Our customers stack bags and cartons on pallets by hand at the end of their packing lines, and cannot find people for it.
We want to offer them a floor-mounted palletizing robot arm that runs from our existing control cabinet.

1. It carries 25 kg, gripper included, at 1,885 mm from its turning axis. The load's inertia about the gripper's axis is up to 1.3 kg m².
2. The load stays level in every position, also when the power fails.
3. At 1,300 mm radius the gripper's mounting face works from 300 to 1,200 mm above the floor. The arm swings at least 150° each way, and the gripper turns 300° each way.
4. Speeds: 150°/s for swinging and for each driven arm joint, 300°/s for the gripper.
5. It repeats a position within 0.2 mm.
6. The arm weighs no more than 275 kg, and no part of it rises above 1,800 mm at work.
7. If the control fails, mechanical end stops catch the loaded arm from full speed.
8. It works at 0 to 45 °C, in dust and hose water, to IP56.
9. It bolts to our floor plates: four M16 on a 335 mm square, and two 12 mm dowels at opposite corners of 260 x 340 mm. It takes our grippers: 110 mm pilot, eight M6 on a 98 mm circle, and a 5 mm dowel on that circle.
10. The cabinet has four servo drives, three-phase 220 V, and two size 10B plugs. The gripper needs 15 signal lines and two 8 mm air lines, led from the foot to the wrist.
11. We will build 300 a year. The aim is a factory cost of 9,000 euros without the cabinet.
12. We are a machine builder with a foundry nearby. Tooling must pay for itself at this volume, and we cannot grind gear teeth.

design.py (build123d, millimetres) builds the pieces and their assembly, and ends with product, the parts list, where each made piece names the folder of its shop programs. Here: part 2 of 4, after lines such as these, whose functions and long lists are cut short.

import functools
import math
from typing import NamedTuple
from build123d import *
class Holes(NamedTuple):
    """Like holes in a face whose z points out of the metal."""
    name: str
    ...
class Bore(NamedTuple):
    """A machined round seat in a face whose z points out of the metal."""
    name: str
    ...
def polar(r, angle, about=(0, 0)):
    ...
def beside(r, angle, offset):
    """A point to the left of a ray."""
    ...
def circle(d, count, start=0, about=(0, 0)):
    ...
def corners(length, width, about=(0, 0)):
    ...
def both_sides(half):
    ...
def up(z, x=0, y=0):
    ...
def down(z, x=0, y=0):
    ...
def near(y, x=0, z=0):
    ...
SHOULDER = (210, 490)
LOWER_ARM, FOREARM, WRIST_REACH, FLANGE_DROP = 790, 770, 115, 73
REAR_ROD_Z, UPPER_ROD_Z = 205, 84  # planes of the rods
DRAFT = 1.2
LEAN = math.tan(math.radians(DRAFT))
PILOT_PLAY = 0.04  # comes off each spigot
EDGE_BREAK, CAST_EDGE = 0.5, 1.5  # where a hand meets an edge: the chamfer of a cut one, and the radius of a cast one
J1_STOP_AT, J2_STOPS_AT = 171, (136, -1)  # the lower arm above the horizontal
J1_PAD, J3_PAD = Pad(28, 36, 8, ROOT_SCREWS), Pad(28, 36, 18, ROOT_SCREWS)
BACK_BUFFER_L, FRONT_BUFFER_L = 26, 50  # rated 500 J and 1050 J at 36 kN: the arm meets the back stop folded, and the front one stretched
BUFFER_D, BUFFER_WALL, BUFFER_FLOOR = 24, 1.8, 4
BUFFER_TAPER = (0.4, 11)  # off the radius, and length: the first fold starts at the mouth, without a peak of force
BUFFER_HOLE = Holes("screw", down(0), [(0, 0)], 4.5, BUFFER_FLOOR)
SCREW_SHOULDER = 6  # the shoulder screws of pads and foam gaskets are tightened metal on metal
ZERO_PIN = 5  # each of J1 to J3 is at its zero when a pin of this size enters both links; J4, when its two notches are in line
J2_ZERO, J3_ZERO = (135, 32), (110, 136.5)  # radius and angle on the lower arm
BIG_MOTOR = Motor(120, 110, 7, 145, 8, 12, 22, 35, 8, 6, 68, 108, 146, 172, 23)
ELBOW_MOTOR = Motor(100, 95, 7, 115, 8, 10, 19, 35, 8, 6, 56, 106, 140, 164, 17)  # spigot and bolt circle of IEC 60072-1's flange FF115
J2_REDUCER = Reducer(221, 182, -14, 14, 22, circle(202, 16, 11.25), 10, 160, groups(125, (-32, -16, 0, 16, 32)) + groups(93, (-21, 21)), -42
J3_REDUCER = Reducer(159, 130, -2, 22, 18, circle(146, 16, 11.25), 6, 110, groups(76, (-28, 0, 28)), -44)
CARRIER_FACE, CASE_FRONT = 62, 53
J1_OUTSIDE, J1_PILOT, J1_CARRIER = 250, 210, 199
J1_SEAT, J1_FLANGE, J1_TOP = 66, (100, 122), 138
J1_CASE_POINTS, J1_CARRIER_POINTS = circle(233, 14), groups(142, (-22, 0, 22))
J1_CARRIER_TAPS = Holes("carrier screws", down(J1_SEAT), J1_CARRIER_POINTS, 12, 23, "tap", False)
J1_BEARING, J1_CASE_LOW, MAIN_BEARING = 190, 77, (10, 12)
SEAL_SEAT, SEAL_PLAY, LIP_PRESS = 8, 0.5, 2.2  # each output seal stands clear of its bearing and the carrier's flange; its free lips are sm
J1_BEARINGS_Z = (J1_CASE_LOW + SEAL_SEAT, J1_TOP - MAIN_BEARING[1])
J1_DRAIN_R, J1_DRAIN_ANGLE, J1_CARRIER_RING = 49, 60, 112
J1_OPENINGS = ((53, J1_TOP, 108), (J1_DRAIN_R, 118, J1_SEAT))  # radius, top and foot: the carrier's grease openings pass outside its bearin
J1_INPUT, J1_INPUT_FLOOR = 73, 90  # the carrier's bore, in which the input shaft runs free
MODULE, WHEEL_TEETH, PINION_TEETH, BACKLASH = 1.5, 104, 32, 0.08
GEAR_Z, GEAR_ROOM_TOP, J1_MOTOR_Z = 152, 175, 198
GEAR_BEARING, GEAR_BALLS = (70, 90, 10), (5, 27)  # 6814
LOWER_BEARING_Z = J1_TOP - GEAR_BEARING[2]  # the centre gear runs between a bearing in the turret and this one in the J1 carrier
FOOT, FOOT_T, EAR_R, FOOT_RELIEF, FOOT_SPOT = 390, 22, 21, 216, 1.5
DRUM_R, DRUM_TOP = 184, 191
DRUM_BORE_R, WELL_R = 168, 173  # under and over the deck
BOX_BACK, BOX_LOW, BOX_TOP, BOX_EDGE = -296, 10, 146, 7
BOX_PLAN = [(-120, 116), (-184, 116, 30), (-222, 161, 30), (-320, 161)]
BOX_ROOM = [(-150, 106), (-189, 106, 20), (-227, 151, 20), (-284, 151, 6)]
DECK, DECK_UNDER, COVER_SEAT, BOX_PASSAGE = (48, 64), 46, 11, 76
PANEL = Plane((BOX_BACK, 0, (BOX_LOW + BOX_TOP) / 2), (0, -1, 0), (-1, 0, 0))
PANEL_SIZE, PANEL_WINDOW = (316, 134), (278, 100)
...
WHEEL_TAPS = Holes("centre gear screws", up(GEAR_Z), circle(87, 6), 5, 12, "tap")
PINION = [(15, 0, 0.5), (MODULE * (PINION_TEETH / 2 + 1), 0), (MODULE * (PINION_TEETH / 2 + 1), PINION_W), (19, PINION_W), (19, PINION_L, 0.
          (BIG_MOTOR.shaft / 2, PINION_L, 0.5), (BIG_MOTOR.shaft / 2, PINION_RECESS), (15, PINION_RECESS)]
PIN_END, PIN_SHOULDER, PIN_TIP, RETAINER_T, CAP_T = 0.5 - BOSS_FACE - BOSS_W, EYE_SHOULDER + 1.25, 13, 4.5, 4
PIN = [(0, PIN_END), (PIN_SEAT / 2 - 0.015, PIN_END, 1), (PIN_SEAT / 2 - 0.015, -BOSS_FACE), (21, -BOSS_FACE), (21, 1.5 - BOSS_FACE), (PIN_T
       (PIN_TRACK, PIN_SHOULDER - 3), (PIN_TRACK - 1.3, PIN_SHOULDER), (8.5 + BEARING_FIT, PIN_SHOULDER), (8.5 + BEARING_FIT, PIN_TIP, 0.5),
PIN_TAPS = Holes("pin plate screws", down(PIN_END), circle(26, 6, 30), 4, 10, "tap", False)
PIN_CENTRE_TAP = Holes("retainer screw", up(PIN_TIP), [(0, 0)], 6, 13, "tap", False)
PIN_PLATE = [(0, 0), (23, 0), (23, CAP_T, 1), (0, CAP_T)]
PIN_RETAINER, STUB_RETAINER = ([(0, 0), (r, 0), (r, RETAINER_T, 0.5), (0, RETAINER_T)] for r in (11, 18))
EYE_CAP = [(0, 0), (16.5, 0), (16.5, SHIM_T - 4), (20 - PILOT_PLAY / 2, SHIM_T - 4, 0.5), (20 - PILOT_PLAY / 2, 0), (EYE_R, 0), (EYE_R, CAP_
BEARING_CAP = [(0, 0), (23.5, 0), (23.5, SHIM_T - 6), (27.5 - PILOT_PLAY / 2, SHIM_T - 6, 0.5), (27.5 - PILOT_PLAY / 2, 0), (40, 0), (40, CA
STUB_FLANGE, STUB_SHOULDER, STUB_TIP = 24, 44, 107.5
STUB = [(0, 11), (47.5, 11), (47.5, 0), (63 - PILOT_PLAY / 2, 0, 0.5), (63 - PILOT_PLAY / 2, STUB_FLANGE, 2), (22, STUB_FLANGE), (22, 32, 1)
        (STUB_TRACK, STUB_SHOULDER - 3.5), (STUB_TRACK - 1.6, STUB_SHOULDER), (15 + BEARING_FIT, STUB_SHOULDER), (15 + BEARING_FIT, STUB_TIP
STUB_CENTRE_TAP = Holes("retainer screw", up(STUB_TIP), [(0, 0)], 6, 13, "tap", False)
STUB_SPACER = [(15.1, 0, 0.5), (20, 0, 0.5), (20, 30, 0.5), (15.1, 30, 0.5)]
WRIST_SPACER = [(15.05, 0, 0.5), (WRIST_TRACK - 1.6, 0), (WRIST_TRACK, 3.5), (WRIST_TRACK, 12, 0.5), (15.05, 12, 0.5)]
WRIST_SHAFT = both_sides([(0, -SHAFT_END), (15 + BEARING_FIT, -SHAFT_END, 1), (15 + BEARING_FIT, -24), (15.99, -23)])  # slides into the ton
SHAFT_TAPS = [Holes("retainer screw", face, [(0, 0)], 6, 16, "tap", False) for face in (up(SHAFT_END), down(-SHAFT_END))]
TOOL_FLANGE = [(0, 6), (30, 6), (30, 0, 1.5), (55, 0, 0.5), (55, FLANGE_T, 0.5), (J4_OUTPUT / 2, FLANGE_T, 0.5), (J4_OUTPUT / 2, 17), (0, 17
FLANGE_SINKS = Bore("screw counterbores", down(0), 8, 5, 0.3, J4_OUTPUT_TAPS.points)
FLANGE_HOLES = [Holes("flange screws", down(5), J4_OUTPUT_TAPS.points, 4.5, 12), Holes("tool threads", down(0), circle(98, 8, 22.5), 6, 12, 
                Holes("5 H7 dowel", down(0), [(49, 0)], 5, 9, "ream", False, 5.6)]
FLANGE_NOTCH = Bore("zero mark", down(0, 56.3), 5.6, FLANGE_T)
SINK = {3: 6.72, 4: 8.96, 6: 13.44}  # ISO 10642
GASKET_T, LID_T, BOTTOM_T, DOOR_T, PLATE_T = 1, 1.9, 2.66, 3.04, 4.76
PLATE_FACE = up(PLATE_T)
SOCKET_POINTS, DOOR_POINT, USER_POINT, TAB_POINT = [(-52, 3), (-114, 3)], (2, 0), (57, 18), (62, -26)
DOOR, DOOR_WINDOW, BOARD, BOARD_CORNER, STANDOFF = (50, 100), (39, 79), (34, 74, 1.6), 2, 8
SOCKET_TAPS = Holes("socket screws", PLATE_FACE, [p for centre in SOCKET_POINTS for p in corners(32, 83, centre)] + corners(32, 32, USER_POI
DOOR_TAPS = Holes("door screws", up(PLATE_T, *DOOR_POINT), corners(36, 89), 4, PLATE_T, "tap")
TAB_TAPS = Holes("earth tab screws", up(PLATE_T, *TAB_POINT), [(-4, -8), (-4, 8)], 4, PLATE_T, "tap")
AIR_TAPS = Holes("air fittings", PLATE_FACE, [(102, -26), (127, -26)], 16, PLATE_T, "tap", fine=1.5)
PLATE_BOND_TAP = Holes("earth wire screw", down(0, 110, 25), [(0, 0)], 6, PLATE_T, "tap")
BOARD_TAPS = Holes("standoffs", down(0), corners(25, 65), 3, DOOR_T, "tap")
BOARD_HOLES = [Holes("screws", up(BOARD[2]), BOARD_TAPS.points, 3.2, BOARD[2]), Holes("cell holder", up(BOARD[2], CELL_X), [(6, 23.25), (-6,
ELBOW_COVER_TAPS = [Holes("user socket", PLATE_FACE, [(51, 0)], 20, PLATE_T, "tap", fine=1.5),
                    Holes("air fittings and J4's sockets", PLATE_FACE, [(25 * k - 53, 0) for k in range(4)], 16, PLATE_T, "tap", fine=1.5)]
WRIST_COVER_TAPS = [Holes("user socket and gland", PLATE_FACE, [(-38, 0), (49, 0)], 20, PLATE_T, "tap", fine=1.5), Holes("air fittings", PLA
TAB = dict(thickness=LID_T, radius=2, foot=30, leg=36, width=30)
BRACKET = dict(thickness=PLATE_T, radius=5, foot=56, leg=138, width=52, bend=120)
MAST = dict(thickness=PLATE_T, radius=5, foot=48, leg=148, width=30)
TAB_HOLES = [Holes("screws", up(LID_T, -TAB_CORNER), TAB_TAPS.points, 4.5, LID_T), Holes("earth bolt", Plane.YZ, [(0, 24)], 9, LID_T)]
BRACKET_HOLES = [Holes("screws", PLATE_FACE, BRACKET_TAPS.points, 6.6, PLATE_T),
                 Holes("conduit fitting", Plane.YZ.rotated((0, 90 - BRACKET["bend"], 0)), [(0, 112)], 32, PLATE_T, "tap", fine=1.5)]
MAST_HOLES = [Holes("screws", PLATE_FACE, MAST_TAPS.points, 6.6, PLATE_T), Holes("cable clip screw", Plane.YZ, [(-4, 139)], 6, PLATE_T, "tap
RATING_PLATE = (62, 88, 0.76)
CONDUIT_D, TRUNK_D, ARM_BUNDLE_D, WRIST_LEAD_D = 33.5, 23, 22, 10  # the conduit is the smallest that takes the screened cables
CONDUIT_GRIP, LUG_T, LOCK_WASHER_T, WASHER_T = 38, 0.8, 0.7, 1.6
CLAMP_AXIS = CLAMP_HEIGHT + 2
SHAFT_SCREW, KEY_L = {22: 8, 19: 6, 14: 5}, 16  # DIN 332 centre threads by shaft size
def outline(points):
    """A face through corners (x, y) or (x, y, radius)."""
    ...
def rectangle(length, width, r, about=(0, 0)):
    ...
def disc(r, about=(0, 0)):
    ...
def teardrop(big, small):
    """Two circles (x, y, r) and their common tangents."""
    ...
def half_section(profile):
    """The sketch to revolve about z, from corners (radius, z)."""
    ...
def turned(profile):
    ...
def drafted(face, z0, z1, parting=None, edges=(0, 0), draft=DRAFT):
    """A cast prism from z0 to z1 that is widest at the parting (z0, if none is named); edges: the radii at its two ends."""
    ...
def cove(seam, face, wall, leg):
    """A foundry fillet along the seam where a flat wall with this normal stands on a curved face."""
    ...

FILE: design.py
def drill(*patterns):
    """Cuts holes in the part being built. Threads are plain, at their major diameter."""
    for h in patterns:
        r = h.d / 2
        wall = [(h.sink / 2, 0), (r, r - h.sink / 2)] if h.sink else [(r, 0)]
        wall.append((r, -h.depth))
        if h.kind == "tap" and not h.through:
            wall += [(r - h.pitch / 2, -h.depth), (r - h.pitch / 2, -h.depth - 2 * h.pitch)]
        tip = wall[-1][1] - (0 if h.through else 0.6 * wall[-1][0])
        tool = turned([(0, 0), *wall, (0, tip)])
        add([place * tool for place in h.places()], mode=Mode.SUBTRACT)


def bore(*seats):
    for b in seats:
        r = b.d / 2
        mouth = [(r + b.lead, 0), (r, -b.lead / math.tan(math.radians(b.slope)))] if b.lead else [(r, 0)]
        tool = turned([(0, 0), *mouth, (r, -b.depth), (0, -b.depth)])
        add([b.face.location * Pos(*p) * tool for p in b.points], mode=Mode.SUBTRACT)


def outline_in(shape, face):
    """The outline of a shape's flat in this plane; of several, the one nearest the plane's origin."""
    flats = shape.faces().filter_by(GeomType.PLANE).filter_by(face).filter_by(lambda flat: abs(face.to_local_coords(flat.center()).Z) < 0.01)
    return flats.sort_by_distance(face.origin)[0].outer_wire()


def break_outlines(part, *faces):
    """Chamfers round these machined faces of the part being built."""
    chamfer([edge for face in faces for edge in outline_in(part, face).edges()], EDGE_BREAK)


def break_pad(face, length, width, corner):
    """Chamfers round a pad; where a neighbour stands as high, a V is left."""
    root = face.offset(-2 * EDGE_BREAK) * rectangle(length + 2 * EDGE_BREAK, width + 2 * EDGE_BREAK, corner + EDGE_BREAK)
    outer, inner = (Solid.extrude_taper(root.face(), face.z_dir * 3 * EDGE_BREAK, taper) for taper in (-45, 45))
    add(outer - inner, mode=Mode.SUBTRACT)


def break_rims(*rims):
    for rim in rims:
        section = half_section([(rim.r + across * EDGE_BREAK, high * EDGE_BREAK) for across, high in ((-2, 1), (1, -2), (1, 1))])
        revolve(rim.face.location * Rot(0, 0, rim.arc[0]) * section, Axis(rim.face.origin, rim.face.z_dir), rim.arc[1] - rim.arc[0], mode=Mode.SUBTRACT)


def clear_of(taps, thickness, sink=0):
    """The clearance holes of a plate that is screwed to these threads."""
    return Holes(taps.name, up(thickness), taps.points, {3: 3.4, 4: 4.5, 5: 5.5, 6: 6.6, 8: 9, 10: 11}[taps.d], thickness, sink=sink)


def egg(z, back, front, near_side, far_side, middle=None):
    """A level section of four quarter ellipses about the middle."""
    cx, cy = middle or ((back + front) / 2, (near_side + far_side) / 2)
    radii = lambda c, s: (front - cx if c > 0 else cx - back, far_side - cy if s > 0 else cy - near_side)
    edges = []
    for start in (45, 135, 225, 315):
        turns = [polar(1, start + 22.5 * k) for k in range(5)]
        points = [Vector(cx + c * radii(c, s)[0], cy + s * radii(c, s)[1], z) for c, s in turns]
        ways = [Vector(-s * radii(c, s)[0], c * radii(c, s)[1]) * math.radians(22.5) for c, s in turns[::4]]
        edges.append(Edge.make_spline(points, ways, parameters=list(range(5)), scale=False))
    return Wire(edges)


def limb_section(x, y0, y1, z0, z1, parting, fullness):
    """A section across a limb: two half superellipses that lean in from the parting by the draft."""
    edges = []
    for high, n in zip((z1 - parting, z0 - parting), fullness):
        half = (y1 - y0) / 2
        lean = min(math.tan(math.radians(1.5 * DRAFT)) * abs(high), half / 2)
        points = []
        for c, s in (polar(1, 180 * k / 16) for k in range(17)):
            size = (abs(c) ** n + abs(s) ** n) ** (-1 / n)
            points.append(Vector(x, y0 + half + (half - lean * s * size) * c * size, parting + high * s * size))
        ways = [Vector(0, -lean, way * high).normalized() * (points[1] - points[0]).length for way in (1, -1)]
        edges.append(Edge.make_spline(points, ways, parameters=list(range(17)), scale=False))
    return Wire(edges)


def even(rows, count):
    """Rows at even steps, on curves that pass through the given ones and never overshoot them."""
    steps = [math.hypot(b[0] - a[0], max(abs(v - u) for u, v in zip(a[1:], b[1:]))) for a, b in zip(rows, rows[1:])]
    rates = [[(v - u) / h for u, v in zip(a, b)] for a, b, h in zip(rows, rows[1:], steps)]
    slopes = [rates[0], *([2 * p * q / (p + q) if p * q > 0 else 0 for p, q in zip(a, b)] for a, b in zip(rates, rates[1:])), rates[-1]]
    out = []
    for i in range(count):
        s, k = i * sum(steps) / (count - 1), 0
        while k < len(steps) - 1 and s > steps[k]:
            s, k = s - steps[k], k + 1
        t, h = s / steps[k], steps[k]
        out.append([(1 + 2 * t) * (1 - t) ** 2 * a + t * (1 - t) ** 2 * h * p + t * t * (3 - 2 * t) * b + t * t * (t - 1) * h * q
                    for a, b, p, q in zip(rows[k], rows[k + 1], slopes[k], slopes[k + 1])])
    return out


def limb(rows, parting, fullness, count, wall=0):
    return Solid.make_loft([limb_section(x, y0 + wall, y1 - wall, z0 + wall, z1 - wall, parting, fullness) for x, y0, y1, z0, z1 in even(rows, count)])


def barrel_end(row, way):
    """Rows that close a limb in a half round about its joint."""
    x, _, r, z0, z1 = row
    return [(x + way * c, -s, s, z0, z1 - 10 * c / r) for c, s in (polar(r, a) for a in (7, 15, 25, 35, 45, 55, 65, 77))]


# ---------------------------------------------------------------- castings

def drum_and_box():
    with BuildPart(mode=Mode.PRIVATE) as body:
        add(drafted(disc(DRUM_R), BOX_LOW, DRUM_TOP))
        add(drafted(rectangle(*J1_LUG, 3, (J1_LUG_X, 0)), J1_LUG_ROOT, DRUM_TOP))  # J1 stop
        add(drafted(outline(both_sides(BOX_PLAN)), BOX_LOW, BOX_TOP, edges=(0, BOX_EDGE)))
        fillet([edge for edge in body.edges(Select.NEW) if edge.center().Z > BOX_LOW + 1], 8)
    return body.part


@functools.cache
def base_skin():
    with BuildPart() as skin:
        (x, y), edge = EARS[2], FOOT / 2
        quarter = [(edge, edge - 1, 17), (x + EAR_R, edge - 1, 6), (x + EAR_R, y + EAR_R, 20), (x - 14, y + EAR_R, 20), (x - 27, edge, 20)]
        foot = outline(both_sides(quarter + [(-p[0], *p[1:]) for p in reversed(quarter)]))
        add(drafted(foot, 0, FOOT_T, BOX_LOW, (0, 4)))
        add(drafted(disc(DRUM_R), BOX_LOW, DRUM_TOP))
        fillet([e for e in skin.edges().filter_by(GeomType.CIRCLE) if abs(e.radius - DRUM_R) < 1 and abs(e.center().Z - FOOT_T) < 0.1], 6)
        add(drum_and_box())
        split(bisect_by=PANEL, keep=Keep.BOTTOM)
        for plane in (Plane.XZ, Plane.YZ):  # it stands on four pads
            extrude(plane * outline([(-FOOT_RELIEF / 2, 0), (FOOT_RELIEF / 2, 0), (FOOT_RELIEF / 2 - 2, 4), (2 - FOOT_RELIEF / 2, 4)]), FOOT, both=True, mode=Mode.SUBTRACT)
    return skin.part


@functools.cache
def base_room():
    """The reducer's well over the deck, the cable space under it, and the connector box"""
    with BuildPart() as room:
        extrude(Pos(0, 0, BOX_LOW + 8) * outline(both_sides(BOX_ROOM)), BOX_TOP - BOX_LOW - 17)
        fillet(room.edges().filter_by(Plane.XY), 4)
        Cylinder(DRUM_R - 4, 2 * DRUM_TOP, mode=Mode.SUBTRACT)
        with Locations(*PANEL_TAPS.places(-9)):
            Cylinder(7, 18, mode=Mode.SUBTRACT)
        extrude(PANEL * rectangle(*PANEL_WINDOW, 10), -14)
        extrude(Plane.YZ.offset(-130) * rectangle(BOX_PASSAGE, 29, 5, (0, 33)), -60)
        revolve(Plane.XZ * outline([(0, -1), (DRUM_BORE_R, -1), (DRUM_BORE_R, DECK[0], 6), (92, DECK[0]), (88, DECK_UNDER), (0, DECK_UNDER)]), Axis.Z)
        revolve(Plane.XZ * outline([(0, J1_SEAT + 6), (110, J1_SEAT + 6), (113, DECK[1], 4), (WELL_R, DECK[1], 8), (WELL_R, DRUM_TOP + 1), (0, DRUM_TOP + 1)]), Axis.Z)
        extrude(BASE_CLIP_TAP.face * disc(9), -26, mode=Mode.SUBTRACT)
        extrude(DECK_CLIP_TAP.face * disc(9), -14, taper=-5, mode=Mode.SUBTRACT)
        extrude(BOND_SPOT.face * disc(9), -18, mode=Mode.SUBTRACT)
        extrude(J1_DRAIN.face * disc(13), -92, mode=Mode.SUBTRACT)  # bead round the grease way
    return room.part


def zero_groove():
    with BuildSketch(up(DRUM_TOP, sum(ZERO_GROOVE_X) / 2), mode=Mode.PRIVATE) as plan:
        SlotCenterToCenter(ZERO_GROOVE_X[1] - ZERO_GROOVE_X[0], ZERO_PIN)
    return plan.sketch.face()


def make_base():
    with BuildPart() as base:
        add(base_skin())
        break_outlines(base, PANEL)
        add(base_room(), mode=Mode.SUBTRACT)
        extrude(zero_groove(), -ZERO_GROOVE_DEPTH, mode=Mode.SUBTRACT)
        extrude(Pos(0, 0, -EDGE_BREAK) * zero_groove(), 2 * EDGE_BREAK, taper=-45, mode=Mode.SUBTRACT)
        bore(*BASE_UNDER_BORES, *BASE_TOP_BORES, BOND_SPOT)
        drill(*BASE_HOLES)
    return base.part


def turret_shell(wall=0):
    """The bowl, as far as it lies within the shoulder."""
    bowl = Solid.make_loft([egg(z, x0 + wall, x1 - 1.4 * wall, y0 + wall, y1 - wall, (0, 0)) for z, x0, x1, y0, y1 in BOWL])
    rows = [(BOWL[0][0] - 4, -700, 365, -295, 275), *SHOULDER_ROWS]
    shoulder = Solid.make_loft([egg(z - wall, x0, x1 - 0.6 * wall, y0 + 0.9 * wall, y1 - 0.9 * wall, (0, SHOULDER_CREST)) for z, x0, x1, y0, y1 in rows])
    return (bowl & shoulder).solid()


def cover_plan(inset=0, front=COVER_FRONT):
    with BuildSketch(mode=Mode.PRIVATE) as plan:
        Circle(COVER_R - inset)
        with Locations((front - inset, COVER_NEAR + inset)):
            Rectangle(3 * COVER_R, 3 * COVER_R, align=(Align.MAX, Align.MIN), mode=Mode.INTERSECT)
        fillet(plan.vertices(), 26 - inset)
    return plan.sketch


def upright():
    """The plate that carries J2, with its two stop blocks and its zero lug."""
    with BuildPart(mode=Mode.PRIVATE) as plate:
        with BuildSketch(mode=Mode.PRIVATE) as shape:
            with BuildLine():
                crown = CenterArc(SHOULDER, UPRIGHT_R, -3, 183)
                chin = TangentArc(crown @ 0, UPRIGHT_TOE, tangent=-(crown % 0))
                Polyline(crown @ 1, ((crown @ 1).X, 290), (205, 250), chin @ 1)
            make_face()
        add(drafted(shape.sketch, *UPRIGHT_Z, 0, (6, 4)))
        add([Pos(*SHOULDER) * Rot(0, 0, angle) * drafted(rectangle(*STOP_SIZE, 2, (STOP_R, way * STOP_BACK)), *STOP_Z, 0, (EDGE_BREAK, EDGE_BREAK)) for angle, way in zip(STOP_ANGLES, STOP_WAYS)])
        fillet(plate.edges(Select.NEW), 5)
        add(drafted(teardrop(*[(*polar(r, J2_ZERO[1] + 90, SHOULDER), size) for r, size in ((UPRIGHT_R - 12, 22), (J2_ZERO[0], 10))]), -14, 6, 0, (2, 2)))
    return plate.part


def j1_stop_lug():
    """A wedge whose flanks lie flat on the base's pads, flared into the bowl above them."""
    relief = Rot(0, 0, 180 - J1_STOP_AT) * (Plane.YZ * outline([(-J1_PAD_FACE, 160), (-J1_PAD_FACE, DRUM_TOP + 5, 12), (12, 236), (12, 160)]))
    with BuildPart(mode=Mode.PRIVATE) as lug:
        add(Plane.XZ * drafted(outline([(186, J1_WEDGE_LOW, 4), (LUG_REACH, J1_WEDGE_LOW, 6), (LUG_REACH, 250), (186, 250)]), -28, 0, 0, (3, 0)))
        extrude(relief, 260, mode=Mode.SUBTRACT)
        mirror(about=Plane.XZ)
    return lug.part


def outlet_boss():
    """A rib on the cable box, whose slanting end is spot-faced for the conduit's gland."""
    plan = Pos(OUTLET.origin.X, OUTLET.origin.Z) * Rot(0, 0, OUTLET_RISE) * outline([(-30, -25), (7, -25, 10), (15, 0, 40), (7, 25, 10), (-30, 25)])
    return (Plane.XZ * drafted(plan, 110, CABLE_BOX_FACE - 2)).split(OUTLET.offset(3), Keep.BOTTOM)


@functools.cache
def turret_skin():
    with BuildPart() as skin:
        add(turret_shell())
        bowl, shoulder = (skin.faces().filter_by(lambda f: 0.01 < way * f.normal_at().Z < 0.99) for way in (-1, 1))
        fillet([e for e in bowl.edges() if e in shoulder.edges() and e.center().X > 150], 5)  # the crease round the front
        add(Plane.XZ * upright())
        add([cove(seam, shoulder.sort_by(Axis.X)[-1], Vector(0, seam.center().Y).normalized(), 13) for seam in skin.edges(Select.NEW).sort_by(SortBy.LENGTH)[-2:]])
        extrude(RIM.offset(-RIM_RAISED) * outline(corners(600, 600, (RIM_FRONT + 2 - 300, 0))), 110, mode=Mode.SUBTRACT)
        revolve(half_section(TURRET_HUB), Axis.Z)
        extrude(J2_NEAR * disc(J2_REDUCER.outside / 2 + 1), -6)
        add(J2_FAR * drafted(disc(86), -6, 0, edges=(0, CAST_EDGE)))
        add(Plane.XZ * drafted(offset(outline(CABLE_BOX), 2.5, mode=Mode.PRIVATE), 100, CABLE_BOX_FACE))
        extrude(RIM.offset(-RIM_RAISED) * cover_plan(-4), 20, mode=Mode.SUBTRACT)
        extrude(RIM * cover_plan(), -RIM_RAISED)
        extrude(POST_TAPS.face * rectangle(*POST_PLAN), -8)
        add(outlet_boss())
        add(j1_stop_lug())
        add(Plane.XZ * drafted(outline([(-LUG_REACH, ZERO_LUG_LOW, 3), (-175, ZERO_LUG_LOW), (-175, 222), (-LUG_REACH, 214, 8)]), -16, 16, 0, (2, 2)))  # J1 zero lug
        add(Plane.XZ * drafted(rectangle(42, 70, 4.5, (J2_GLAND_FACE.origin.X, J2_GLAND_FACE.origin.Z - 36)), -141, -30, -30, (2, 0)))
        extrude(J2_GLAND_FACE * disc(J2_GLAND_RIM.r), -8)
    return skin.part


@functools.cache
def turret_room():
    """The J1 motor's room and the cable box"""
    with BuildPart() as room:
        add(turret_shell(TURRET_WALL))
        split(bisect_by=up(J1_MOTOR_Z + 3))
        add(drafted(disc(158), J1_MOTOR_Z - 2, J1_MOTOR_Z + 4, J1_MOTOR_Z + 4, draft=30))
        extrude(J1_MOTOR_FACE * rectangle(*J1_MOTOR_SEAT), 12)
        extrude(RIM.offset(-RIM_T) * outline(corners(600, 600, (RIM_FRONT + 12 - 300, 0))), 150, mode=Mode.SUBTRACT)
        with Locations(*COVER_TAPS.places()):
            Cylinder(RIM_BOSS_R, 2 * RIM_BOSS_DEPTH, mode=Mode.SUBTRACT)
        extrude(RIM.offset(-20) * cover_plan(RIM_LEDGE, RIM_FRONT), 25)
        extrude(near(-90) * outline(CABLE_BOX_ROOM), CABLE_BOX_FACE - 89)
        extrude(up(190) * rectangle(170, 22, 10, (225, 14)), 200, mode=Mode.SUBTRACT)  # web under the upright
        extrude(J1_MOTOR_FACE * rectangle(*J1_MOTOR_SEAT), -4, mode=Mode.SUBTRACT)
        extrude(up(J1_MOTOR_Z) * disc(66), -4, mode=Mode.SUBTRACT)
        extrude(MAST_FACE * rectangle(46, 36, 5, (-27, 0)), -4, mode=Mode.SUBTRACT)
        add(Pos(PILLAR.origin) * drafted(disc(13), -70, 0), mode=Mode.SUBTRACT)
    return room.part


def make_turret():
    with BuildPart() as turret:
        add(turret_skin())
        add(turret_room(), mode=Mode.SUBTRACT)
        add(gear_room(), mode=Mode.SUBTRACT)
        extrude(J2_NEAR * disc(J2_REDUCER.outside / 2 + 1.5), 10, mode=Mode.SUBTRACT)
        extrude(POST_TAPS.face * rectangle(POST_PLAN[0] + 13, POST_PLAN[1] + 11, 9.5), 3, mode=Mode.SUBTRACT)
        break_outlines(turret, LID_TAPS.face)
        break_pad(POST_TAPS.face, *POST_PLAN)
        break_rims(J2_GLAND_RIM)
        bore(*TURRET_BORES, OUTLET_SPOT)
        drill(*TURRET_HOLES, POST_DOWELS)
    return turret.part


def gear_room():
    with BuildPart(mode=Mode.PRIVATE) as room:
        revolve(Plane.XZ * outline([(0, J1_FLANGE[0]), (GEAR_ROOM_R, J1_FLANGE[0]), (GEAR_ROOM_R, GEAR_ROOM_TOP, 6), (0, GEAR_ROOM_TOP)]), Axis.Z)
    return room.part

@functools.cache
def post_skin():
    (x, y), mid = POST_FOOT, sum(POST_Z) / 2
    level = lambda v: Plane((x * v / y, v, mid), (1, 0, 0), (0, -1, 0))
    with BuildPart() as skin:
        flanks = [[(half - back * LEAN, -back, 4), (half, 0), (half - POST_FRONT * LEAN, POST_FRONT, 4)] for half, back in zip(POST_HALF, POST_BACK)]
        loft([level(v) * outline(half + [(-p[0], *p[1:]) for p in reversed(half)]) for v, half in zip((y + 2, 0), flanks)])
        loft([level(v) * outline([(-8, 0), (8, 0), (4.5, high, 3), (-4.5, high, 3)]) for v, high in ((y + 2, 49), (POST_RIB_TOP, 11))])
        add(drafted(disc(EYE_R + 0.5), *POST_Z, mid))
        extrude(POST_SOLE * rectangle(2 * POST_PLAN[0], 2 * POST_PLAN[1], 4), POST_FOOT_T)
        fillet(skin.edges(Select.NEW), 3.5)
        extrude(POST_SOLE * (disc(2 * POST_PLAN[1]) - rectangle(*POST_PLAN)), POST_FOOT_T + 4, mode=Mode.SUBTRACT)
    return skin.part


def make_post():
    with BuildPart() as post:
        add(post_skin())
        break_outlines(post, POST_SOLE)
        break_rims(*POST_RIMS)
        bore(*POST_BORES)
        drill(*POST_HOLES)
    return post.part


def arm_pad(x, y, length, top):
    return drafted(rectangle(25, length + 1, 12, (x, y)), top - 16, top, edges=(0, 1.5))


def stop_finger(root, finger):
    """A J2 stop's finger, filleted as far as its root reaches."""
    post = drafted(outline(finger), ARM_REST, FINGER_ROOT, FINGER_ROOT, (EDGE_BREAK, 0))
    with BuildPart(mode=Mode.PRIVATE) as part:
        extrude(up(LUG_Z[0] + 0.3) * disc(2 * HUB_R), 2)
        add(post)
        fillet(part.edges(Select.NEW).group_by(Axis.Z)[0], FINGER_FILLET)
        add(drafted(offset(outline(root), -2.5, kind=Kind.INTERSECTION, mode=Mode.PRIVATE), 50, 63, 63, draft=5), mode=Mode.INTERSECT)
        add(post)
    return part.part


@functools.cache
def lower_arm_skin():
    rows = barrel_end(ARM_ROWS[0], -1) + ARM_ROWS + barrel_end(ARM_ROWS[-1], 1)[::-1]
    with BuildPart() as skin:
        add(limb(rows, ARM_PARTING, ARM_FULLNESS, 56))
        add(drafted(disc(HUB_R - 9), ARM_INNER, 72, 72))
        add(drafted(disc(HEAD_R - 19, (LOWER_ARM, 0)), ARM_INNER, 72, 72))
        add([arm_pad(*pad) for pad in ARM_PADS[:2]])
        for root, finger in ARM_LUGS:
            add(drafted(outline(root), *LUG_Z, ARM_PARTING, (2, 2)))
            add(stop_finger(root, finger))
        add(FOLD_FACE * drafted(rectangle(*FOLD_LUG, (0, -FOLD_LUG[1] / 2)), ARM_REST, FINGER_ROOT, FINGER_ROOT, (EDGE_BREAK, 0)))
        fillet(skin.edges(Select.NEW), 4)
        add(drafted(disc(10, polar(*J3_ZERO, (LOWER_ARM, 0))), ARM_REST, FINGER_ROOT + 4, FINGER_ROOT + 4, (CAST_EDGE, 0)))  # J3 zero boss
        split(bisect_by=ARM_GATE_FACE, keep=Keep.BOTTOM)
        add(drafted(rectangle(66, 20, 9.5, (J2_GREASE.points[0][0] / 2, 0)), ARM_INNER, CARRIER_FACE + 6, edges=(0, 2), draft=3), mode=Mode.SUBTRACT)  # leads the grease to the reducer's middle
        root = Wire.make_ellipse(68, 44, down(64, ARM_OUTLET.origin.X - 24, ARM_OUTLET.origin.Y - 14).rotated((0, 0, ARM_OUTLET_TURN)))
        add(Solid.make_loft([root, (ARM_OUTLET * disc(24)).outer_wire()]))  # the upper conduit's boss
        extrude(down(ARM_REST, ARM_OUTLET.origin.X, ARM_OUTLET.origin.Y) * disc(60), 10, mode=Mode.SUBTRACT)
    return skin.part


def scoop(ends, top=170):
    """One of the two pockets in the arm's outer face, widening upward."""
    wide = (top - ARM_FLOOR) * math.tan(math.radians(2))
    return drafted(teardrop(*[(x, y, r + wide) for x, y, r in ends]), ARM_FLOOR, top, top, (4, 0), 2)


@functools.cache
def lower_arm_room():
    with BuildPart() as room:
        add(limb(ARM_ROWS[2:-1], ARM_PARTING + 2, ARM_FULLNESS, 12, ARM_WALL))
        for floor in ([(100, 40), (260, 40), (260, 62), (205, ARM_FLOOR + 5), (100, ARM_FLOOR + 5)], [(580, 40), (750, 40), (750, ARM_FLOOR + 5), (640, ARM_FLOOR + 5), (580, 62)]):
            extrude(Plane.XZ * outline(floor), 120, both=True, mode=Mode.SUBTRACT)  # the wall thickens toward each hub
        for x, y, length, top in ARM_PADS[:2]:
            extrude(up(top - 18) * rectangle(24, length, 10, (x, y)), 16, mode=Mode.SUBTRACT)
        add([scoop(HUB_SCOOP), scoop(HEAD_SCOOP)])
        add(arm_pad(*ARM_PADS[2]), mode=Mode.SUBTRACT)
        extrude(ARM_BOND_SPOT.face * disc(8), -5, mode=Mode.SUBTRACT)
        extrude(STUB_SEAT.face * disc(STUB_SEAT.d / 2 + 5), -5, mode=Mode.SUBTRACT)
    return room.part


def hub_recesses():
    """The floors of the three kidney-shaped seats of the hub's screws."""
    first, _, middle, _, last = J2_REDUCER.carrier_points[:5]
    with BuildLine(mode=Mode.PRIVATE) as round_the_screws:
        ThreePointArc(first, middle, last)
        Polyline(first, *J2_REDUCER.carrier_points[15:17], last)
    kidney = Face(round_the_screws.wire().offset_2d(HUB_SPOT.d / 2))
    return [Pos(0, 0, ARM_SPOT) * Rot(0, 0, post) * kidney for post in (0, 120, 240)]


def make_lower_arm():
    with BuildPart() as arm:
        add(lower_arm_skin())
        add(lower_arm_room(), mode=Mode.SUBTRACT)
        bore(*ARM_INNER_BORES, STUB_SEAT, HUB_SPOT, J3_GREASE_POCKET, ARM_BOND_SPOT)
        extrude(hub_recesses(), HUB_SPOT.depth, dir=(0, 0, 1), mode=Mode.SUBTRACT)
        chamfer(arm.edges(Select.LAST).group_by(Axis.Z)[-1], EDGE_BREAK)
        chamfer(outline_in(arm, ARM_GATE_FACE).edges().filter_by(Axis.X), EDGE_BREAK)
        drill(*ARM_HOLES)
    return arm.part


def web_z(x):
    """The middle of the crank's web."""
    return CRANK_REAR_Z + BOSS_W / 2 + (CRANK_FRONT_Z - CRANK_REAR_Z) * (x - CRANK_REAR[0]) / (CRANK_FRONT[0] - CRANK_REAR[0])


def web(points, way, reach=0):
    """A slab in the slant of the crank's web, with drafted and broken edges; way is -1 for a window."""
    wire = outline(points).face().outer_wire()
    levels = [(-CRANK_T / 2 - reach, 3 + reach), (2.5 - CRANK_T / 2, 0.5), (0, 0.1), (CRANK_T / 2 - 2.5, 0.5), (CRANK_T / 2 + reach, 3 + reach)]
    slant = Matrix([[1, 0, 0, 0], [0, 1, 0, 0], [web_z(1) - web_z(0), 0, 1, web_z(0)]])
    return Solid.make_loft([(Pos(0, 0, z) * wire.offset_2d(-way * inset)).transform_geometry(slant) for z, inset in levels], ruled=True)


@functools.cache
def crank_skin():
    with BuildPart() as skin:
        add(web(CRANK_OUTLINE, 1))
        add([web(window, -1, 1) for window in CRANK_WINDOWS], mode=Mode.SUBTRACT)
        add(drafted(disc(CRANK_RING_R), *CRANK_RING_Z, CRANK_PARTING, (4, 3)))
        extrude(NIPPLE_TAP.face.offset(-3) * disc(GUN_ROOM / 2), CRANK_RING_R, mode=Mode.SUBTRACT)
        add(drafted(disc(CRANK_HUB_R + 0.5), *CRANK_HUB_Z, CRANK_PARTING))
        for centre, z in ((CRANK_REAR, CRANK_REAR_Z), (CRANK_FRONT, CRANK_FRONT_Z)):
            add(drafted(disc(CRANK_BOSS_R, centre), z, z + BOSS_W, z + BOSS_W / 2))
        finger = LEVEL_FINGER + [(x, CRANK_OUTLINE[3][1] - 1) for x, _ in reversed(LEVEL_FINGER)]
        parting = Plane((0, 0, web_z(0)), z_dir=(web_z(0) - web_z(1), 0, 1))
        for plan, low in ((outline([(*p, 2) for p in finger]), LEVEL_FINGER_Z[0]), (rectangle(*LEVEL_GUSSET), CRANK_FRONT_Z + 1)):
            add(drafted(plan, low, LEVEL_FINGER_Z[1], LEVEL_FINGER_Z[1]).split(parting, Keep.BOTTOM))
    return skin.part


def crank_relief():
    """Room behind the web for the rear rod's collar and tube"""
    with BuildPart(mode=Mode.PRIVATE) as relief:
        add(drafted(teardrop(*CRANK_RELIEF), REAR_ROD_Z - 5, CRANK_REAR_Z - 2, edges=(0, 4), draft=10))
        extrude(Plane((*CRANK_REAR, REAR_ROD_Z), (0, 0, -1), polar(1, ROD_AT_STOP)) * disc(ROD_D / 2 + 2), 190)
    return relief.part


def crank_spot_faces():
    return [Bore("pin boss face", face.offset(8), 66, 8) for centre, z in ((CRANK_REAR, CRANK_REAR_Z), (CRANK_FRONT, CRANK_FRONT_Z)) for face in (up(z + BOSS_W, *centre), down(z, *centre))]


def make_bell_crank():
    with BuildPart() as crank:
        add(crank_skin())
        break_rims(*CRANK_OUTER_RIMS, *CRANK_INNER_RIMS)
        add(crank_relief(), mode=Mode.SUBTRACT)
        bore(*crank_spot_faces(), *CRANK_BORES, *CRANK_LEAD_INS)
        drill(CRANK_TAPS, NIPPLE_TAP, CRANK_GREASE_WAY)
    return crank.part


@functools.cache
def forearm_skin():
    with BuildPart() as skin:
        add(limb(FORE_ROWS, 0, FORE_FULLNESS, 20))
        add(drafted(outline(LEVEL_LUG), *LEVEL_LUG_Z))
        fillet(skin.edges(Select.NEW), 4)
        add(drafted(disc(ELBOW_R), *ELBOW_Z, 0, (6, 4)))
        add(drafted(disc(FORK_R + 0.5, (FOREARM, 0)), -FORK_OUT, FORK_OUT, 0))
        fillet(skin.edges(Select.NEW), 7)
        add(drafted(disc(70), J3_REDUCER.motor_face, -30, -30, (CAST_EDGE, 0)))
        add(BRACKET_FACE * drafted(rectangle(*BRACKET_PAD), -24, 0, edges=(0, CAST_EDGE)))  # pad of the conduit bracket
        for face in SIDE_FACES:
            add(face * drafted(rectangle(SIDE_COVER[0] + 2, SIDE_COVER[1] + 2, 9), -22, 0))
        add(drafted(rectangle(19, 38, 8, (68, 72)), -14, 14, 0, (2, 2)))  # accessory lug
        add(drafted(teardrop((*polar(ELBOW_R - 5, J3_ZERO[1] + 90), 16), (*FORE_ZERO.points[0], 9)), -4, 14, 0, (2, 2)))  # J3 zero lug
        add(drafted(rectangle(*ACCESSORY_BOSS), -10, 10, 0, (2, 2)))  # accessory boss
    return skin.part


def fork_gap():
    with BuildPart(mode=Mode.PRIVATE) as gap:
        extrude(Plane.XZ * rectangle(120, 2 * FORK_IN, 4, (FORK_ROOT + 60, 0)), 60, both=True)
    return gap.part


@functools.cache
def forearm_room():
    """The hollow and its two windows"""
    with BuildPart() as room:
        add(limb(FORE_ROWS[1:-1], 1, (5, 5), 13, FORE_WALL))
        Cylinder(ELBOW_R + 1, 100, rotation=(0, 0, 180), mode=Mode.SUBTRACT)
        with Locations(*BRACKET_TAPS.places(-10)):
            Cylinder(8, 20, mode=Mode.SUBTRACT)
        extrude(Plane.XZ * outline([(110, 40), (148, 27), (190, 27), (228, 40)]), 90, both=True, mode=Mode.SUBTRACT)  # the wall thickens under both stops
        for taps in SIDE_TAPS:
            with Locations(*taps.places(-8)):
                Cylinder(7, 16, mode=Mode.SUBTRACT)
            extrude(taps.face.offset(1) * rectangle(*SIDE_WINDOW, 8), -22)
    return room.part


def elbow_room():
    r, top = J3_REDUCER.pilot / 2 - 2, ELBOW_Z[1] + 1
    with BuildPart(mode=Mode.PRIVATE) as room:
        revolve(Plane.XZ * outline([(0, ELBOW_FLOOR), (r, ELBOW_FLOOR, 5), (r, top), (0, top)]), Axis.Z)
    return room.part


def make_forearm():
    with BuildPart() as arm:
        add(forearm_skin())
        break_outlines(arm, *SIDE_FACES)
        break_rims(*FORK_RIMS)
        add([forearm_room(), elbow_room(), fork_gap()], mode=Mode.SUBTRACT)
        bore(J3_RING_SEAT, *FORE_BORES)
        drill(*FORE_HOLES, *FORK_FIXTURE_HOLES)
    return arm.part


def tongue():
    """It swings in the fork, and its sides blend into the drum."""
    with BuildPart(mode=Mode.PRIVATE) as part:
        add(Plane.XZ * drafted(teardrop((0, 0, TONGUE_R), (75, 3, 26)), -WRIST_R, WRIST_R, 0))
        extrude(outline(both_sides(TONGUE_PLAN)), WRIST_R, both=True, mode=Mode.INTERSECT)
        fillet([edge for edge in part.edges() if abs(edge.center().Y) > 1 and edge.center().X < TONGUE_PLAN[-1][0] - 1], 3)
    return part.part


@functools.cache
def wrist_skin():
    with BuildPart() as skin:
        with Locations((WRIST_REACH, 0, WRIST_Z[0])):
            Cylinder(WRIST_R, WRIST_Z[1] - WRIST_Z[0], align=(Align.CENTER, Align.CENTER, Align.MIN), rotation=(0, 0, 90))
        fillet(skin.edges().sort_by(Axis.Z)[-1], 5)
        add(tongue())
        add(Pos(WRIST_REACH, 0) * Solid.make_loft([egg(*row) for row in HORN]))
        add(HORN_FACE * drafted(disc(EYE_R), -BOSS_W, 0))
        extrude(Plane.XZ * disc(24), TONGUE_HALF, both=True)
        add(WRIST_CLIP_TAP.face * drafted(rectangle(22, 40, 6, (0, 9)), -8, 0, edges=(0, CAST_EDGE)))
    return skin.part


def motor_well(height=140):
    """The motor's pocket, with a raised seat in its floor."""
    with BuildPart(mode=Mode.PRIVATE) as well:
        extrude(J4_MOTOR_FACE.offset(-2) * rectangle(MOTOR_WELL, MOTOR_WELL, 12), height)
        extrude(J4_MOTOR_FACE * rectangle(62, 62, 8), -3, mode=Mode.SUBTRACT)
    return well.part


def make_wrist_housing():
    with BuildPart() as housing:
        add(wrist_skin())
        break_rims(*WRIST_RIMS)
        add(motor_well(), mode=Mode.SUBTRACT)
        bore(*WRIST_BORES, WRIST_NOTCH)
        drill(*WRIST_HOLES)
    return housing.part


def cover_body(wall=0):
    """The turret cover's outside, or with a wall the room in it."""
    roof = Edge.make_three_point_arc(*COVER_ROOF)
    (x0, z0), crest, (x1, z1) = [tuple(Vector(p) + (roof.arc_center - p).normalized() * wall)[:2] for p in COVER_ROOF]
    with BuildPart(mode=Mode.PRIVATE) as body:
        extrude(cover_plan(wall), 90, taper=5)
        with BuildSketch(Plane.XZ.rotated((-2.5, 0, 0))):
            with BuildLine():
                ThreePointArc((x0, z0), crest, (x1, z1))
                Polyline((x1, z1), (x1, -20), (x0, -20), (x0, z0))
            make_face()
        extrude(amount=250, both=True, mode=Mode.INTERSECT)
        fillet(body.faces().sort_by(Axis.Z)[-1].edges(), 12 - wall)
        notch = drafted(rectangle(60 + 2 * wall, 26 + 2 * wall, 12.5 + wall, (17, 0)), -1, 90, 90, draft=4)
        add([Pos(*point) * Rot(0, 0, out) * notch for point, out in zip(COVER_TAPS.points, COVER_NOTCH_WAYS)], mode=Mode.SUBTRACT)
        fillet([edge for edge in body.edges(Select.NEW) if edge.center().Z > 1], 5.5 - wall)
    return body.part


def make_turret_cover():
    with BuildPart() as cover:
        add(cover_body())
        extrude(cover_plan(-COVER_LIP), COVER_WALL)
        add(cover_body(COVER_WALL), mode=Mode.SUBTRACT)
        drill(COVER_HOLES)
    return cover.part


@functools.cache
def rod_eye_skin():
    with BuildPart() as skin:
        Cylinder(EYE_R, EYE_W, rotation=(0, 0, 180))
        neck = [(20, 0), (20, 18), (42, 14, 20), (SOCKET_END - 8, 14, 1.5), (SOCKET_END - 8, 17, 1), (SOCKET_END, 17, 1), (SOCKET_END, 0)]
        revolve(outline(neck), Axis.X)
        fillet(skin.edges(Select.NEW), 2)
    return skin.part


def make_rod_eye():
    with BuildPart() as eye:
        add(rod_eye_skin())
        bore(*EYE_BORES, EYE_MOUTH)
        drill(EYE_TAPS, EYE_SOCKET)
    return eye.part


# ---------------------------------------------------------------- turned pieces

def make_cable_sleeve():
    with BuildPart() as sleeve:
        revolve(half_section(SLEEVE), Axis.Z)
        drill(SLEEVE_HOLES)
    return sleeve.part


def tooth_gap(teeth):
    """One gap between involute teeth, about +x."""
    pitch_r, pressure = MODULE * teeth / 2, math.radians(20)
    base_r, root_r, out_r = pitch_r * math.cos(pressure), pitch_r - 1.25 * MODULE, pitch_r + 1.2 * MODULE
    involute = lambda a: math.tan(a) - a
    half = lambda r: math.degrees((math.pi * MODULE / 2 + BACKLASH) / (2 * pitch_r) + involute(math.acos(min(base_r / r, 1))) - involute(pressure))
    radii = [root_r + (out_r - root_r) * k / 5 for k in range(6)]
    with BuildSketch(mode=Mode.PRIVATE) as gap:
        with BuildLine():
            flanks = [Spline(*[polar(r, way * half(r)) for r in radii]) for way in (1, -1)]
            Line(flanks[0] @ 0, flanks[1] @ 0)
            Line(flanks[0] @ 1, flanks[1] @ 1)
        make_face()
    return gap.sketch


def cut_teeth(teeth, width):
    gap = tooth_gap(teeth).face()
    add([Solid.extrude(Rot(0, 0, 360 * (k + 0.5) / teeth) * gap, (0, 0, width)) for k in range(teeth)], mode=Mode.SUBTRACT)


def cut_keyway(m, z0, z1):
    """DIN 6885 keyway of a hub on this motor's shaft."""
    extrude(up(z0) * outline(corners(keyway_reach(m), m.key, (keyway_reach(m) / 2, 0))), z1 - z0, mode=Mode.SUBTRACT)


def keyway_reach(m):
    return m.shaft / 2 + m.key / 2 - 0.2


def make_centre_gear():
    with BuildPart() as gear:
        revolve(half_section(WHEEL), Axis.Z)
        cut_teeth(WHEEL_TEETH, WHEEL_W)
        drill(clear_of(WHEEL_TAPS, WHEEL_W))
    return gear.part


def make_pinion():
    with BuildPart() as pinion:
        revolve(half_section(PINION), Axis.Z)
        cut_teeth(PINION_TEETH, PINION_W)
        cut_keyway(BIG_MOTOR, PINION_RECESS, PINION_L)
    return pinion.part


def make_pivot_pin():
    with BuildPart() as pin:
        revolve(half_section(PIN), Axis.Z)
        drill(PIN_TAPS, PIN_CENTRE_TAP)
    return pin.part


def make_pin_plate():
    with BuildPart() as plate:
        revolve(half_section(PIN_PLATE), Axis.Z)
        drill(clear_of(PIN_TAPS, CAP_T, SINK[4]))
    return plate.part


def make_pin_retainer():
    with BuildPart() as retainer:
        revolve(half_section(PIN_RETAINER), Axis.Z)
        drill(clear_of(PIN_CENTRE_TAP, RETAINER_T, SINK[6]))
    return retainer.part


def make_eye_cap():
    with BuildPart() as cap:
        revolve(half_section(EYE_CAP), Axis.Z)
        drill(clear_of(EYE_TAPS, CAP_T, SINK[3]))
    return cap.part


def make_bearing_cap():
    with BuildPart() as cap:
        revolve(half_section(BEARING_CAP), Axis.Z)
        drill(clear_of(CRANK_TAPS, CAP_T, SINK[4]))
    return cap.part


def make_elbow_stub():
    with BuildPart() as stub:
        revolve(half_section(STUB), Axis.Z)
        drill(clear_of(STUB_TAPS, STUB_FLANGE), STUB_CENTRE_TAP)
    return stub.part


def make_stub_spacer():
    with BuildPart() as spacer:
        revolve(half_section(STUB_SPACER), Axis.Z)
    return spacer.part


def make_stub_retainer():
    with BuildPart() as retainer:
        revolve(half_section(STUB_RETAINER), Axis.Z)
        drill(clear_of(STUB_CENTRE_TAP, RETAINER_T, SINK[6]))
    return retainer.part


def make_wrist_shaft():
    with BuildPart() as shaft:
        revolve(half_section(WRIST_SHAFT), Axis.Z)
        drill(*SHAFT_TAPS)
    return shaft.part


def make_wrist_spacer():
    with BuildPart() as spacer:
        revolve(half_section(WRIST_SPACER), Axis.Z)
    return spacer.part

def make_tool_flange():
    with BuildPart() as flange:
        revolve(half_section(TOOL_FLANGE), Axis.Z)
        bore(FLANGE_SINKS, FLANGE_NOTCH)
        drill(*FLANGE_HOLES)
    return flange.part


def buffer_section(length):
    r, (thinner, taper) = BUFFER_D / 2, BUFFER_TAPER
    return [(0, 0), (r, 0, EDGE_BREAK), (r, length - taper), (r - thinner, length), (r - BUFFER_WALL, length), (r - BUFFER_WALL, BUFFER_FLOOR), (0, BUFFER_FLOOR)]


def crush_buffer(length):
    with BuildPart() as cup:
        revolve(half_section(buffer_section(length)), Axis.Z)
        drill(BUFFER_HOLE)
    return cup.part


def make_j2_back_buffer():
    return crush_buffer(BACK_BUFFER_L)


def make_j2_front_buffer():
    return crush_buffer(FRONT_BUFFER_L)


def rod_tube(centres):
    with BuildPart() as tube:
        with BuildSketch(Plane.YZ.offset(TUBE_START)):
            Circle(ROD_D / 2)
            Circle(ROD_D / 2 - ROD_WALL, mode=Mode.SUBTRACT)
        extrude(amount=centres - 2 * TUBE_START)
    return tube.part


def make_rear_rod_tube():
    return rod_tube(LOWER_ARM)


def make_upper_rod_tube():
    return rod_tube(FOREARM)


def cradle_block(ends, d):
    with BuildPart() as block:
        extrude(outline(both_sides([(x, CLAMP_WIDTH / 2) for x in ends])), CLAMP_HEIGHT)
        extrude(Plane.YZ.offset(ends[0]) * disc(d / 2, (0, CLAMP_AXIS)), ends[1] - ends[0], mode=Mode.SUBTRACT)
        drill(CLAMP_HOLES)
    return block.part


def make_clamp_block():
    return cradle_block(CABLE_BLOCK, ARM_BUNDLE_D)


def make_conduit_block():
    return cradle_block(CONDUIT_BLOCK, CONDUIT_GRIP)


# ---------------------------------------------------------------- sheet, gaskets and the board

def flat_piece(face, thickness, *holes, windows=()):
    with BuildPart() as piece:
        extrude(face, thickness)
        for window in windows:
            extrude(window, thickness, mode=Mode.SUBTRACT)
        drill(*holes)
    return piece.part


def bottom_disc(thickness, windows=()):
    return flat_piece(disc(183), thickness, Holes("screws", up(thickness), BOTTOM_TAPS.points, 5.5, thickness), windows=windows)


def make_bottom_cover():
    return bottom_disc(BOTTOM_T)


def make_bottom_gasket():
    return bottom_disc(FOAM_T, [disc(DRUM_BORE_R - 1)])


def make_connector_plate():
    windows = [rectangle(36, 66, 3, centre) for centre in SOCKET_POINTS] + [rectangle(*DOOR_WINDOW, 3, DOOR_POINT), disc(14, USER_POINT)]
    with BuildPart() as plate:
        add(flat_piece(rectangle(*PANEL_SIZE, 6), PLATE_T, clear_of(PANEL_TAPS, PLATE_T), SOCKET_TAPS, DOOR_TAPS, TAB_TAPS, AIR_TAPS, PLATE_BOND_TAP, windows=windows))
        break_outlines(plate, PLATE_FACE)
    return plate.part


def make_connector_gasket():
    return flat_piece(rectangle(*PANEL_SIZE, 6), GASKET_T, clear_of(PANEL_TAPS, GASKET_T), windows=[rectangle(*PANEL_WINDOW, 10)])


def make_battery_door():
    return flat_piece(rectangle(*DOOR, 4), DOOR_T, clear_of(DOOR_TAPS, DOOR_T), BOARD_TAPS)


def make_door_gasket():
    return flat_piece(rectangle(*DOOR, 4), GASKET_T, clear_of(DOOR_TAPS, GASKET_T), windows=[rectangle(*DOOR_WINDOW, 5)])


def make_battery_board():
    return flat_piece(rectangle(*BOARD[:2], BOARD_CORNER), BOARD[2], *BOARD_HOLES)


def make_cover_gasket():
    return flat_piece(cover_plan(), FOAM_T, COVER_HOLES._replace(face=up(FOAM_T), depth=FOAM_T), windows=[cover_plan(RIM_LEDGE, RIM_FRONT)])


def make_box_lid():
    return flat_piece(outline(CABLE_BOX), LID_T, clear_of(LID_TAPS, LID_T))


def make_lid_gasket():
    return flat_piece(outline(CABLE_BOX), GASKET_T, clear_of(LID_TAPS, GASKET_T), windows=[outline(CABLE_BOX_ROOM)])


def make_elbow_cover():
    return flat_piece(rectangle(*SIDE_COVER, 8), PLATE_T, clear_of(SIDE_TAPS[0], PLATE_T), *ELBOW_COVER_TAPS)


def make_wrist_cover():
    return flat_piece(rectangle(*SIDE_COVER, 8), PLATE_T, clear_of(SIDE_TAPS[1], PLATE_T), *WRIST_COVER_TAPS)


def make_side_gasket():
    return flat_piece(rectangle(*SIDE_COVER, 8), GASKET_T, clear_of(SIDE_TAPS[0], GASKET_T), windows=[rectangle(*SIDE_WINDOW, 8)])


def make_rating_plate():
    return flat_piece(rectangle(*RATING_PLATE[:2], 3), RATING_PLATE[2])


def pad_holes(pad):
    top = up(pad.thickness)
    return Bore("counterbores", top, 9.5, pad.thickness - SCREW_SHOULDER, points=pad.screws), Holes("screws", top, pad.screws, 5.2, pad.thickness)


def stop_pad(pad):
    sinks, holes = pad_holes(pad)
    with BuildPart() as buffer:
        extrude(rectangle(pad.length, pad.width, 2), pad.thickness)
        bore(sinks)
        drill(holes)
    return buffer.part


def make_j1_stop_pad():
    return stop_pad(J1_PAD)


def make_j3_stop_pad():
    return stop_pad(J3_PAD)


def angle_section(thickness, radius, foot, leg, width, bend=90):
    """A bent angle with its outer corner at the origin and its foot toward -x; a bend past 90 leans the leg over the foot."""
    inner = (-thickness * math.tan(math.radians(bend / 2)), thickness, radius)
    return Plane.XZ * outline([(-foot, 0), (0, 0, radius + thickness), polar(leg, bend), beside(leg, bend, thickness), inner, (-foot, thickness)])


def make_earth_tab():
    with BuildPart() as tab:
        extrude(angle_section(**TAB), TAB["width"] / 2, both=True)
        drill(*TAB_HOLES)
    return tab.part


def make_conduit_bracket():
    with BuildPart() as bracket:
        extrude(angle_section(**BRACKET), BRACKET["width"] / 2, both=True)
        drill(*BRACKET_HOLES)
    return bracket.part


def make_harness_bracket():
    with BuildPart() as bracket:
        extrude(angle_section(**MAST), MAST["width"] / 2, both=True)
        drill(*MAST_HOLES)
    return bracket.part


# ---------------------------------------------------------------- bought units

def ring_groove(face, bore_d):
    """The face groove of an O-ring of 2 mm cord."""
    r = bore_d / 2 + 1
    add(face * turned([(r - 1.35, 0), (r + 1.35, 0), (r + 1.35, -1.6), (r - 1.35, -1.6)]), mode=Mode.SUBTRACT)


def motor_section(m):
    """The square frame, fluted at its corners for the screws."""
    a, b = m.frame / 2, polar(m.bolts / 2, 45)[0] - 0.75 * m.screw - 2.5
    quarter = [(a, b, 1.5), (b, b, m.screw * 0.6), (b, a, 1.5)]
    return outline(both_sides(quarter + [(-p[0], *p[1:]) for p in reversed(quarter)]))


def encoder_r(m):
    return m.frame / 3 + 5


def motor_sockets(m):
    """The mouths of the power and encoder sockets."""
    return [Plane((wall + 8, 0, z), (0, 1, 0), (1, 0, 0)) for wall, z in ((m.frame / 2, (m.stator_end + m.brake_end) / 2), (encoder_r(m), (m.brake_end + m.length) / 2))]


def make_motor_stator(m):
    with BuildPart() as stator:
        extrude(rectangle(m.frame, m.frame, m.frame / 15), m.flange)
        extrude(motor_section(m), m.stator_end)
        revolve(half_section([(0, 0), (0, -m.pilot_length), ((m.pilot - PILOT_PLAY) / 2, -m.pilot_length, 0.5), ((m.pilot - PILOT_PLAY) / 2, 0)]), Axis.Z)
        Cylinder(m.shaft / 2 + 4, 2 * m.length, mode=Mode.SUBTRACT)
        extrude(up(m.flange + 6) * disc(m.rotor / 2 + 0.6), m.length, mode=Mode.SUBTRACT)
        drill(Holes("screws", up(m.flange), circle(m.bolts, 4, 45), m.screw * 1.1, m.flange))
        if m != ELBOW_MOTOR:  # whose flange has no room for a groove
            ring_groove(down(0), m.pilot + 2)
        bore(motor_seal_seat(m))
    return stator.part


def motor_seal_seat(m):
    return Bore("oil seal seat", down(-m.pilot_length), m.shaft + 20, m.pilot_length)


def make_motor_seal(m):
    """The oil seal in the motor's pilot, with its lip toward the grease."""
    seat = motor_seal_seat(m)
    return down(0) * make_shaft_seal(m.shaft + 7, seat.d, seat.depth)


def make_motor_rotor(m):
    shaft, journal, brake_disc = m.shaft / 2 - 0.01, m.shaft / 2 + 3.97, m.stator_end + 16
    with BuildPart() as rotor:
        revolve(half_section([(0, -m.shaft_length), (shaft, -m.shaft_length, 0.5), (shaft, -m.collar), (journal, -m.collar), (journal, m.flange + 6.1), (m.rotor / 2, m.flange + 6.1),
                              (m.rotor / 2, m.stator_end - 0.1), (journal, m.stator_end - 0.1), (journal, brake_disc), (m.rotor / 2, brake_disc), (m.rotor / 2, brake_disc + 5), (4.5, brake_disc + 5),
                              (4.5, m.brake_end + 8), (16, m.brake_end + 8), (16, m.brake_end + 10), (0, m.brake_end + 10)]), Axis.Z)
        add(key_place(m) * make_key(m), mode=Mode.SUBTRACT)
        drill(shaft_tap(m))
    return rotor.part


def shaft_tap(m):
    return Holes("centre thread", down(-m.shaft_length), [(0, 0)], SHAFT_SCREW[m.shaft], 2.4 * SHAFT_SCREW[m.shaft], "tap", False)


def key_place(m):
    return Plane((m.shaft / 2 - m.key / 2 - 0.5, 0, 2 + KEY_L / 2 - m.shaft_length), (0, 0, 1), (1, 0, 0)).location


def make_key(m):
    with BuildPart() as key:
        with BuildSketch():
            SlotOverall(KEY_L, m.key)
        extrude(amount=m.key)
    return key.part


def make_motor_brake(m):
    with BuildPart() as brake:
        extrude(up(m.stator_end) * motor_section(m), m.brake_end - m.stator_end)
        extrude(motor_sockets(m)[0] * disc(m.socket / 2 + 1.5), -10)
        Cylinder(m.shaft / 2 + 4, 2 * m.length, mode=Mode.SUBTRACT)
        extrude(up(m.stator_end + 15.7) * disc(m.rotor / 2 + 1), 5.6, mode=Mode.SUBTRACT)
    return brake.part


def make_motor_encoder(m):
    with BuildPart() as encoder:
        extrude(up(m.brake_end) * disc(encoder_r(m)), m.length - m.brake_end)
        fillet(encoder.edges().sort_by(Axis.Z)[-1], 2.5)
        extrude(motor_sockets(m)[1] * disc(6), -10)
        extrude(up(m.brake_end) * disc(17), 11, mode=Mode.SUBTRACT)
    return encoder.part


def reducer_case(outside, pilot, carrier, low, flange, high, bearings, holes, seal):
    """The pin ring of a cycloidal reducer, with the seats of its two main bearings and its output seal."""
    r, inner, pins = (pilot - PILOT_PLAY) / 2, carrier / 2, (bearings[0] + MAIN_BEARING[1], bearings[1])
    with BuildPart() as case:
        revolve(half_section([(inner, low), (r, low, 1), (r, flange[0]), (outside / 2, flange[0]), (outside / 2, flange[1]), (r, flange[1]), (r, high, 1), (inner, high),
                              (inner, pins[1]), (inner - 3, pins[1]), (inner - 3, pins[0]), (inner, pins[0])]), Axis.Z)
        drill(holes)
        ring_groove(seal, pilot + 2)
    return case.part


def main_bearings(g):
    return g.back, CASE_FRONT - SEAL_SEAT - MAIN_BEARING[1]


def make_output_seal(carrier):
    return make_shaft_seal(carrier - 2 * MAIN_BEARING[0] - LIP_PRESS, carrier, SEAL_SEAT - 2 * SEAL_PLAY)


def make_main_bearing(carrier):
    """One of the two angular contact bearings in a cycloidal reducer: one ring that goes with the case"""
    deep, wide = MAIN_BEARING
    with BuildPart() as bearing:
        revolve(half_section([(carrier / 2 - deep, 0, 1), (carrier / 2, 0, 1), (carrier / 2, wide, 1), (carrier / 2 - deep, wide, 1)]), Axis.Z)
    return bearing.part


def make_reducer_case(g):
    holes = Holes("screws", up(g.seat + g.flange), g.case_points, 1.1 * g.case_screw, g.flange)
    return reducer_case(g.outside, g.pilot, g.carrier, g.back, (g.seat, g.seat + g.flange), CASE_FRONT, main_bearings(g), holes, down(g.seat))


def carrier_taps(g):
    return Holes("carrier screws", up(CARRIER_FACE), g.carrier_points, 10, 18, "tap", False)


def make_reducer_carrier(g):
    r, seat = (g.carrier - PILOT_PLAY) / 2, g.carrier / 2 - MAIN_BEARING[0] - 0.03
    with BuildPart() as carrier:
        revolve(half_section([(20, g.back), (seat, g.back), (seat, CASE_FRONT + 0.05), (r - 4, CASE_FRONT + 0.05), (r, CASE_FRONT + 1), (r, CARRIER_FACE, 0.5), (13, CARRIER_FACE), (13, 10), (20, 10)]), Axis.Z)
        drill(carrier_taps(g))
        ring_groove(up(CARRIER_FACE), g.carrier - 12)
    return carrier.part


def input_screw_seat(m):
    return -m.shaft_length - 40 + 2 * SHAFT_SCREW[m.shaft]


def make_input_gear(g, m):
    """The reducer's input gear, in the motor's coordinates; its teeth aren't drawn"""
    tip, end, screw = g.motor_face + 4 - CARRIER_FACE, -m.shaft_length - 0.5, SHAFT_SCREW[m.shaft]
    with BuildPart() as gear:
        revolve(half_section([(m.shaft / 2, -m.collar, 0.5), (19, -m.collar), (19, end - 8, 2), (12, end - 8), (12, tip, 1), (7.5, tip), (7.5, input_screw_seat(m)),
                              (0.55 * screw, input_screw_seat(m)), (0.55 * screw, end), (m.shaft / 2, end)]), Axis.Z)
        cut_keyway(m, end, -m.collar)
    return gear.part


def make_j1_case():
    holes = Holes("screws", up(J1_FLANGE[1]), J1_CASE_POINTS, 11, J1_FLANGE[1] - J1_FLANGE[0])
    return reducer_case(J1_OUTSIDE, J1_PILOT, J1_BEARING, J1_CASE_LOW, J1_FLANGE, J1_TOP, J1_BEARINGS_Z, holes, up(J1_FLANGE[1]))


def make_j1_carrier():
    r, seat = (J1_CARRIER - PILOT_PLAY) / 2, J1_BEARING / 2 - MAIN_BEARING[0] - 0.03
    housing, shoulder, relief = GEAR_BEARING[1] / 2, GEAR_BEARING[1] / 2 - 2, LOWER_BEARING_Z - 2  # for a 6814, whose outer ring alone lies on the shoulder
    with BuildPart() as carrier:
        revolve(half_section([(33, J1_SEAT), (r, J1_SEAT, 0.5), (r, J1_CASE_LOW - 1), (seat + 5, J1_CASE_LOW - 1), (seat + 5, J1_CASE_LOW - 0.05), (seat, J1_CASE_LOW - 0.05),
                              (seat, J1_TOP), (housing, J1_TOP, 1), (housing, LOWER_BEARING_Z), (shoulder, LOWER_BEARING_Z), (shoulder, relief),
                              (J1_INPUT / 2, relief, 1), (J1_INPUT / 2, J1_INPUT_FLOOR), (33, J1_INPUT_FLOOR)]), Axis.Z)
        drill(J1_CARRIER_TAPS, *[Holes("grease openings", up(top), circle(2 * at, 3, J1_DRAIN_ANGLE), 10, top - foot) for at, top, foot in J1_OPENINGS])
        ring_groove(down(J1_SEAT), J1_CARRIER_RING)
    return carrier.part
